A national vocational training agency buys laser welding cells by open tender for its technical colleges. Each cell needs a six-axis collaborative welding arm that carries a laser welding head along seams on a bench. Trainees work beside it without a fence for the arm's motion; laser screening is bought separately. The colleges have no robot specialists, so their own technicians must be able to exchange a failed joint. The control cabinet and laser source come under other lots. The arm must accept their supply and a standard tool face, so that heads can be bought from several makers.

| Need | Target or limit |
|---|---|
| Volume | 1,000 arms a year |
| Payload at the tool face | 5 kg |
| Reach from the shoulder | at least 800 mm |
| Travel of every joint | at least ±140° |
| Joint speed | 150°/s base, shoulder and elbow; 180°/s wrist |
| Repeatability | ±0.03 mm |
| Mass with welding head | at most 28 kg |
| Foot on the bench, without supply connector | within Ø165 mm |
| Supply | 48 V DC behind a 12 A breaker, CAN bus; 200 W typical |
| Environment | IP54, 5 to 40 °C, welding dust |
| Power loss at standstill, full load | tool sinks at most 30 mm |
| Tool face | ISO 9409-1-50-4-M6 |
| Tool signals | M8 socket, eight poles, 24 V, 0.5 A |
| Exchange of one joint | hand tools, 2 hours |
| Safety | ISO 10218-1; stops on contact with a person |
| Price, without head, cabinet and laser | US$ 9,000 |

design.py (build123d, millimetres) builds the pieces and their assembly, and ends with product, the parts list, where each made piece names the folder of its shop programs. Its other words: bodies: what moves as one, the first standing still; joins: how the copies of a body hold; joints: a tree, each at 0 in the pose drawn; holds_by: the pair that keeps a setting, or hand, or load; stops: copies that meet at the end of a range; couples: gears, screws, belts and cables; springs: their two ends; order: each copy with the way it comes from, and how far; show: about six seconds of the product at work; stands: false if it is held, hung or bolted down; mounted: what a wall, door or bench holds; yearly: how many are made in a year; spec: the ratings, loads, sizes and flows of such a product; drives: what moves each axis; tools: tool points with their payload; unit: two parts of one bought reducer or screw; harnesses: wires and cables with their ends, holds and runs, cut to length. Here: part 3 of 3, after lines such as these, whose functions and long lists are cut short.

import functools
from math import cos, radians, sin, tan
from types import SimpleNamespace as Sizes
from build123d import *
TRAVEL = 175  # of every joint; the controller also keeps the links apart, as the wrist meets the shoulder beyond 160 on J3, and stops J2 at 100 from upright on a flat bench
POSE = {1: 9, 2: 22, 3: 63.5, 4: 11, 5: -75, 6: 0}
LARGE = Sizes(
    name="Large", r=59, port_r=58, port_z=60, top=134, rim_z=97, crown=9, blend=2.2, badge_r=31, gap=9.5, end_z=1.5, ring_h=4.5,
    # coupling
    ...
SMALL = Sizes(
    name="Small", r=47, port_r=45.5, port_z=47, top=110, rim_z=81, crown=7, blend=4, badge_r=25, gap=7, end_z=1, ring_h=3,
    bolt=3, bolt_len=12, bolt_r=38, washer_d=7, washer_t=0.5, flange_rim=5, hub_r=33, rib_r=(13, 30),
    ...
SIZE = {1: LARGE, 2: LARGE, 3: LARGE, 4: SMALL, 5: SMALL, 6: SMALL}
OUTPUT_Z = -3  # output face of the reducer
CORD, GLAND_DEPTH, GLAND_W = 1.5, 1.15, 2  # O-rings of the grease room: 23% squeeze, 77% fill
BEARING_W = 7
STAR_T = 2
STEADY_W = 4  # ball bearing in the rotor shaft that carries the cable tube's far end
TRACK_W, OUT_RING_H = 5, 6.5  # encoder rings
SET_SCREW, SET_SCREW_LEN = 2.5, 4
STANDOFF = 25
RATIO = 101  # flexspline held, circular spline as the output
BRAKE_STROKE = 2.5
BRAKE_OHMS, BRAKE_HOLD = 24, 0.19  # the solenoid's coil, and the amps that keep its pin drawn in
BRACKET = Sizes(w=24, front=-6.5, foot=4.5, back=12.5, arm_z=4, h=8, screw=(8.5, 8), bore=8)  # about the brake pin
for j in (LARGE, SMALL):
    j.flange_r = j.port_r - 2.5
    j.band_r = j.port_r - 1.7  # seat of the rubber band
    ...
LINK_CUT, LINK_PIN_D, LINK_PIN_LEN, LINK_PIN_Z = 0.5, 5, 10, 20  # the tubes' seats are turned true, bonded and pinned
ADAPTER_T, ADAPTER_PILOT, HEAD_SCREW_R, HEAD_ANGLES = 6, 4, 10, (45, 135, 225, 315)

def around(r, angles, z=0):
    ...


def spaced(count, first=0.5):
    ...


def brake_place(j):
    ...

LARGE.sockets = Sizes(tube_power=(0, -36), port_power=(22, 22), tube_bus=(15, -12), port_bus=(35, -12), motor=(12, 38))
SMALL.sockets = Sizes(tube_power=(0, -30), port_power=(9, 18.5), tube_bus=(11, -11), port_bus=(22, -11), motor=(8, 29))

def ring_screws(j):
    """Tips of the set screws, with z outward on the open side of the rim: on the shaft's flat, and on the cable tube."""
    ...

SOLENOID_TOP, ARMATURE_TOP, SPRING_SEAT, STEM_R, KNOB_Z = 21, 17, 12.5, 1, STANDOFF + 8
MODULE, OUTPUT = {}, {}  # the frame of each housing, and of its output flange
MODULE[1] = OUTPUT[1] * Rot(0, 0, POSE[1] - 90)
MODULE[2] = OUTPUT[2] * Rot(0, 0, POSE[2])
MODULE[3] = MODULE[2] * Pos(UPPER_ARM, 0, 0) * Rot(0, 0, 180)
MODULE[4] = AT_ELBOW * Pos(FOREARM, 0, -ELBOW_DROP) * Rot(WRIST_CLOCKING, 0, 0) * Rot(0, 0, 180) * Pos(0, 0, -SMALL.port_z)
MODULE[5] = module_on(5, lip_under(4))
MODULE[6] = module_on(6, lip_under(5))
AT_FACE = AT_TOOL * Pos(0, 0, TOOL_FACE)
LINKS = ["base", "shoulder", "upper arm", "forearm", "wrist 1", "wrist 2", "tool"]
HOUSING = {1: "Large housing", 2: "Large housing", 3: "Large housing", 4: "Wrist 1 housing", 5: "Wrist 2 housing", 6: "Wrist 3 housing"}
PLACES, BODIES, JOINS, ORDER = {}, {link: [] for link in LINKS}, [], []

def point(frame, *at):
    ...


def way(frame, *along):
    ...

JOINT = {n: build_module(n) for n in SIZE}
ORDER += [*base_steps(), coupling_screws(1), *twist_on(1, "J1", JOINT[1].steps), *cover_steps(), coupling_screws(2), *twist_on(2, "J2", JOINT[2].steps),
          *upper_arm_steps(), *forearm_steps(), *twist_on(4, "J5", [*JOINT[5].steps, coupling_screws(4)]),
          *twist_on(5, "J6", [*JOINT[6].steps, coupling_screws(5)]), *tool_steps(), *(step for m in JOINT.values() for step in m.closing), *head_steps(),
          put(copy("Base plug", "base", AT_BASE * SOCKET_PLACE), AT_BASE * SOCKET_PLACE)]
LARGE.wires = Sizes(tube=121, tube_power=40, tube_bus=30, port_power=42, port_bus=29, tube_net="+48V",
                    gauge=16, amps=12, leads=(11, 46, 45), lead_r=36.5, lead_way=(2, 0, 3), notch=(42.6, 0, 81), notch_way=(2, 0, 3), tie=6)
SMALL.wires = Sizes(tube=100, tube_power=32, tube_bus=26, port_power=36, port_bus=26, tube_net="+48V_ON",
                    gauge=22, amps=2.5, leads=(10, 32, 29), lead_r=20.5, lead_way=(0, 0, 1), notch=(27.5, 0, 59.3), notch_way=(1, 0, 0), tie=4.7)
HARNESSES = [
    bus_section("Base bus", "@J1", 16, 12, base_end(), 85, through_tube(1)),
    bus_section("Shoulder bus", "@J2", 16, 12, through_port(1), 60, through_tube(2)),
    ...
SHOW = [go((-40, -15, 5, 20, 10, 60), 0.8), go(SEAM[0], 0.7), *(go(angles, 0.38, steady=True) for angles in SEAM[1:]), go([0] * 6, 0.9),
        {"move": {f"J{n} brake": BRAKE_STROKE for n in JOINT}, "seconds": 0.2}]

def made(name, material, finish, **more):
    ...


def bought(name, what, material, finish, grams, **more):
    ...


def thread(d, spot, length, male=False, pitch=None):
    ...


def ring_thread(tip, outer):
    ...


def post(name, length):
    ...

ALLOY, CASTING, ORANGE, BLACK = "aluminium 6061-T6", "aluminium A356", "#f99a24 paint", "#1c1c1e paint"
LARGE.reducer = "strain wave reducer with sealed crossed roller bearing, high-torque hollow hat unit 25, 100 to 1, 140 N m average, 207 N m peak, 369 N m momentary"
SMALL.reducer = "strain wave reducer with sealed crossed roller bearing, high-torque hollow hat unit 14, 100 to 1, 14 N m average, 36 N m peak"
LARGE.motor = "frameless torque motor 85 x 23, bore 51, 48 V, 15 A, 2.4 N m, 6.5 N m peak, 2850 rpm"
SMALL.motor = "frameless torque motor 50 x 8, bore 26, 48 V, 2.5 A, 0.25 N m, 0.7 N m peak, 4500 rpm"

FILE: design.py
LARGE.brake_force, SMALL.brake_force = 280, 50
LARGE.preload, SMALL.preload = 200, 70  # against 166 and 48 N of thrust from the wave generator at peak torque
LARGE.preload_turns, SMALL.preload_turns = "3 turns of 0.45 with 4 waves, free height 3", "4 turns of 0.33 with 3 waves, free height 2.8"
# rated: the reducers' own limits. At 12 A the large motor gives 1.92 N m; less 0.12 for lip seals and sealed bearings, through 101 to 1 at 78%, that is 142 N m
LARGE.drive, SMALL.drive = {"rated": 140, "peak": 207, "speed": 150}, {"rated": 14, "peak": 34, "speed": 180}
LARGE.grams = Sizes(spline=250, flex=120, outer=400, inner=360, wave=150, stator=290, coils=195, magnets=192, bearing=26, preload=2.6, screw=3.7, small=4)
SMALL.grams = Sizes(spline=75, flex=40, outer=105, inner=85, wave=35, stator=40, coils=43, magnets=32, bearing=18, preload=1.9, screw=1.1, small=2)
TRACKS = "axial, two nonius tracks, 1.5 mm poles"  # the field of such poles falls under 1% within 2.5 mm, short of the next ring's reader


def module_pieces(j):
    s, g = j.name, j.grams
    bearing = f"thin section bearing {2 * j.shaft_r} x {2 * j.bearing_r} x {BEARING_W}, radial, {2.9 if j is LARGE else 2.3} kN, sealed on both sides (2RS)"
    steady = f"thin section ball bearing {2 * j.journal_r:g} x {2 * j.steady_r:g} x {STEADY_W}, sealed on both sides (2RS)"
    return {
        **made(f"{s} cap", "ABS", "#232325 plastic"), **made(f"{s} gasket", "foam", "black foam"),
        **made(f"{s} output flange", ALLOY, "black anodised aluminium"), **made(f"{s} sliding ring", "acetal (POM)", "#d4d4d2 plastic"),
        **made(f"{s} band", "rubber NBR", "black rubber"), **made(f"{s} tube hub", ALLOY, "aluminium"), **made(f"{s} cable tube", ALLOY, "aluminium"),
        **made(f"{s} rotor shaft", "steel C45", "bright steel"), **made(f"{s} carrier", ALLOY, "aluminium"),
        **made(f"{s} brake star", "stainless steel 420", "steel"), **made(f"{s} friction washer", "phosphor bronze", "bronze"),
        **made(f"{s} drive board", "FR4", "green plastic"),
        **bought(f"{s} steady inner ring", steady, "bearing steel", "bright steel", 0.35 * g.small),
        **bought(f"{s} steady outer ring", steady, "bearing steel", "bright steel", 0.55 * g.small),
        **bought(f"{s} circular spline", j.reducer, "ductile iron", "grey steel", g.spline,
                 threads=[thread(j.gear_screw, spot, j.spline_top - OUTPUT_Z) for spot in around(j.out_screw_r, spaced(j.out_screws), OUTPUT_Z)]),
        **bought(f"{s} flexspline", j.reducer, "alloy steel", "bright steel", g.flex),
        **bought(f"{s} roller outer ring", j.reducer, "bearing steel", "grey steel", g.outer),
        **bought(f"{s} roller inner ring", j.reducer, "bearing steel", "bright steel", g.inner),
        **bought(f"{s} wave generator", j.reducer, "alloy steel", "bright steel", g.wave),
        **bought(f"{s} stator", j.motor, "electrical steel", "grey steel", g.stator),
        **bought(f"{s} windings", j.motor, "copper", "copper", g.coils),
        **bought(f"{s} magnet rotor", j.motor, "steel", "nickel", g.magnets),
        **bought(f"{s} bearing inner ring", bearing, "bearing steel", "bright steel", 0.35 * g.bearing),
        **bought(f"{s} bearing outer ring", bearing, "bearing steel", "bright steel", 0.65 * g.bearing),
        **bought(f"{s} lip seal", f"shaft seal {2 * j.shaft_r:g} x {2 * j.seal_r:g} x 4, NBR", "rubber NBR", "black rubber", g.small / 2),
        **bought(f"{s} nose seal", f"shaft seal {2 * j.nose_r:g} x {2 * j.nose_seal_r:g} x 4, NBR", "rubber NBR", "black rubber", g.small / 2),
        **{f"{s} {place} O-ring": {"bought": f"ORING {2 * (outer - CORD):g}x{CORD}", "material": "rubber NBR", "finish": "black rubber"}
           for place, outer in (("seat", j.gland_r), ("pilot", j.pilot_r))},
        **bought(f"{s} preload washer", f"nested wave spring washer for a {2 * j.bearing_r:g} mm bearing, {j.preload_turns}, {j.preload} N", "spring steel", "blackened steel", g.preload),
        **bought(f"{s} brake washer", f"nested wave spring for a {2 * j.drive_r:g} mm shaft, free height 3, {j.brake_force} N", "spring steel", "blackened steel", g.small / 4),
        **bought(f"{s} circlip", f"shaft circlip DIN 471 {2 * j.drive_r:g} x {j.clip_t}", "spring steel", "blackened steel", g.small * 0.7, flexible=True),
        **bought(f"{s} motor encoder ring", f"magnetic encoder ring {2 * j.track_r[1] + TRACK_W}, {TRACKS}, on an aluminium hub", "aluminium", "grey steel", 5 * g.small,
                 threads=[ring_thread(ring_screws(j)[0], j.tail_r + SET_SCREW_LEN)]),
        **bought(f"{s} output encoder ring", f"magnetic encoder ring {2 * j.track_r[0] + TRACK_W}, {TRACKS}, in a steel cup", "steel", "blackened steel", 6 * g.small,
                 threads=[ring_thread(ring_screws(j)[1], j.track_r[0] + TRACK_W / 2)]),
        **bought(f"{s} cable bush", f"split rubber grommet 8 x {j.bundle} x 1.6", "rubber", "black rubber", 0.2),
        **bought(f"{s} cable clip", f"push-in nylon cable clip {j.bundle}", "PA6", "white plastic", 0.2),
        **post(f"{s} cap post", j.post),
        **bought(f"{s} coupling screw", f"hexagon screw M{j.bolt} x {j.bolt_len} with captive washer, ISO 10644, class 8.8", "steel", "blackened steel", g.screw,
                 threads=[thread(j.bolt, (0, 0, 0), j.washer_t - j.bolt_len, True)])}


SOLENOID = (f"locking solenoid 13 x 13 with two-hole flange, hardened pin, bronze bush and pull knob, 12 V, {BRAKE_OHMS} ohms, 0.9 W holding, 6 W for 0.1 s to pull in, "
            "stroke 2.5, spring applied with 0.12 to 0.7 N")
CONNECTOR = "heavy-duty connector size 3A, 4 poles and earth, 48 V 16 A, with locking lever"
HEAD = "wobble laser welding head 1.5 kW with QBH fibre port"
PIECES = {
    **made("Base", ALLOY, "polished aluminium"), **made("Base cover", "aluminium 5052-H32", "aluminium"), **made("Elbow", CASTING, ORANGE),
    **{name: made(name, CASTING, ORANGE)[name] for name in HOUSING.values()}, **module_pieces(LARGE), **module_pieces(SMALL),
    **made("Upper tube", ALLOY, BLACK), **made("Upper flange", ALLOY, BLACK), **made("Forearm tube", ALLOY, BLACK), **made("Forearm flange", ALLOY, BLACK),
    **made("Forearm collar", ALLOY, BLACK), **made("Solenoid bracket", ALLOY, "aluminium"), **made("Coupling ring", ALLOY, "aluminium"), **made("Tool body", ALLOY, "aluminium"),
    **made("Tool plate", "ABS", "#232325 plastic"), **made("Tool board", "FR4", "green plastic"), **made("Head bracket", ALLOY, "aluminium"),
    **bought("Large tube liner", "thin-wall PTFE tube 12.7 x 13.7, cut to length, one end flared", "PTFE", "white plastic", 5.3),
    **bought("Brake solenoid", SOLENOID, "steel", "zinc steel", 15),
    **bought("Brake pin", SOLENOID, "hardened steel", "bright steel", 1.7),
    **bought("Brake spring", SOLENOID, "spring steel", "steel", 0.05, flexible=True),
    **bought("Encoder reader", "two-track nonius Hall encoder chip, absolute, 17 bit, QFN 4 x 4, 3.3 V, SPI", "epoxy", "black plastic", 0.05), **post("Board standoff", STANDOFF),
    **bought("Base socket", CONNECTOR, "zinc", "chrome", 45), **bought("Base plug", CONNECTOR, "zinc", "grey steel", 85),
    **bought("Tool socket", "circular connector M8, 8 pins, panel, front mount, 30 V, 1.5 A", "brass", "nickel", 6,
             threads=[thread(8, (0, 0, 0), -8, True, 1), thread(8, (0, 0, 2), 7, True, 1)]),
    **bought("Socket cap", "knurled protective cap M8", "aluminium", "aluminium", 1.5, threads=[thread(8, (0, 0, 2), 8, pitch=1)]),
    **bought("Head body", HEAD, "aluminium", "#8b8987 paint", 620, threads=[thread(4, spot, -9) for spot in around(HEAD_SCREW_R, HEAD_ANGLES)]),
    **bought("Fibre port", HEAD, "stainless steel", "stainless steel", 150), **bought("Port plug", HEAD, "PA6", "black plastic", 3),
    **bought("Nozzle tube", HEAD, "stainless steel", "grey steel", 60), **bought("Nozzle tip", HEAD, "brass", "brass", 7),
    **{f"Screw {size}": {"bought": f"ISO4762 {size}", "finish": "blackened steel"} for size in ("M3x6", "M3x10", "M3x12", "M3x14", "M3x16", "M4x12", "M4x16", "M4x25")},
    **{f"Countersunk screw {size}": {"bought": f"ISO10642 {size}"} for size in ("M3x8", "M3x12", "M6x12")},
    "Screw M5x16": {"bought": "ISO4762 M5x16", "finish": "stainless steel"}, "Flange screw M4x16": {"bought": "ISO4762 M4x16", "finish": "stainless steel"},
    "Cap screw": {"bought": "ISO4762 M3x8", "finish": "blackened steel"}, "Locating screw": {"bought": "ISO4762 M2.5x5", "finish": "blackened steel"},
    "Set screw": {"bought": f"ISO4026 M{SET_SCREW}x{SET_SCREW_LEN}"}, "Earth screw": {"bought": "ISO4762 M4x8"},
    "Link dowel": {"bought": f"ISO2338 {LINK_PIN_D}x{LINK_PIN_LEN}", "finish": "blackened steel"}, "Elbow dowel": {"bought": "ISO2338 5x20"}, "Tool dowel": {"bought": "ISO2338 6x12"}}


def axis_of(n):
    return {"at": point(MODULE[n], 0, 0, SIZE[n].race_z), "axis": way(MODULE[n], 0, 0, 1)}


def brake_point(n, z):
    return point(MODULE[n] * brake_place(SIZE[n]), 0, 0, z)


product = {
    "name": "Six-axis collaborative laser welding arm",
    "yearly": 1000,
    "pieces": PIECES,
    "bodies": BODIES,
    "joins": JOINS,
    "joints": [
        *({"name": f"J{n}", "type": "hinge", "on": LINKS[n - 1], "moves": LINKS[n], **axis_of(n), "range": [-TRAVEL - POSE[n], TRAVEL - POSE[n]]} for n in JOINT),
        *({"name": f"J{n} rotor", "type": "hinge", "on": m.case, "moves": f"J{n} rotor", **axis_of(n)} for n, m in JOINT.items()),
        *({"name": f"J{n} brake slip", "type": "hinge", "on": f"J{n} rotor", "moves": f"J{n} star", "at": point(MODULE[n], 0, 0, SIZE[n].star_z + STAR_T / 2),
           "axis": way(MODULE[n], 0, 0, 1), "holds_by": [m.washers[1], m.star]} for n, m in JOINT.items()),
        *({"name": f"J{n} brake", "type": "slide", "on": m.case, "moves": f"J{n} brake pin", "at": brake_point(n, BRACKET.h),
           "axis": way(MODULE[n], 0, 0, -1), "range": [0, BRAKE_STROKE]} for n, m in JOINT.items())],
    "stops": [{"joint": f"J{n} brake", "at": end, "between": [m.pin, m.solenoid]} for n, m in JOINT.items() for end in (0, BRAKE_STROKE)],
    "springs": [{"copy": m.spring, "from": [m.case, brake_point(n, ARMATURE_TOP + 2)], "to": [f"J{n} brake pin", brake_point(n, SPRING_SEAT)]} for n, m in JOINT.items()],
    "couples": [{"follows": f"J{n} rotor", "drive": f"J{n}", "ratio": -RATIO if n < 3 else RATIO, "between": [m.wave, m.flex if n < 3 else m.spline], "unit": True} for n, m in JOINT.items()],
    "drives": [{"joint": f"J{n}", "by": [m.stator, m.magnets], **SIZE[n].drive, "brake": True} for n, m in JOINT.items()],
    "tools": [{"on": "Tool body-1", "at": point(AT_FACE, 0, 0, 0), "payload_kg": 5}],
    "harnesses": HARNESSES,
    "order": ORDER,
    "show": SHOW,
    "stands": False,
    "mounted": ["Base-1"],
    # 24 kg of arm, and an estimated 1 kg of welding head and bracket
    # Splash proof only: caps and joint gaps are sealed, while flanges and base cover close metal to metal.
    "spec": {"grams": 25000, "volts": 48, "watts": 200, "ip": 54, "mates": [["Tool body-1", "PCD 50"]]},
}
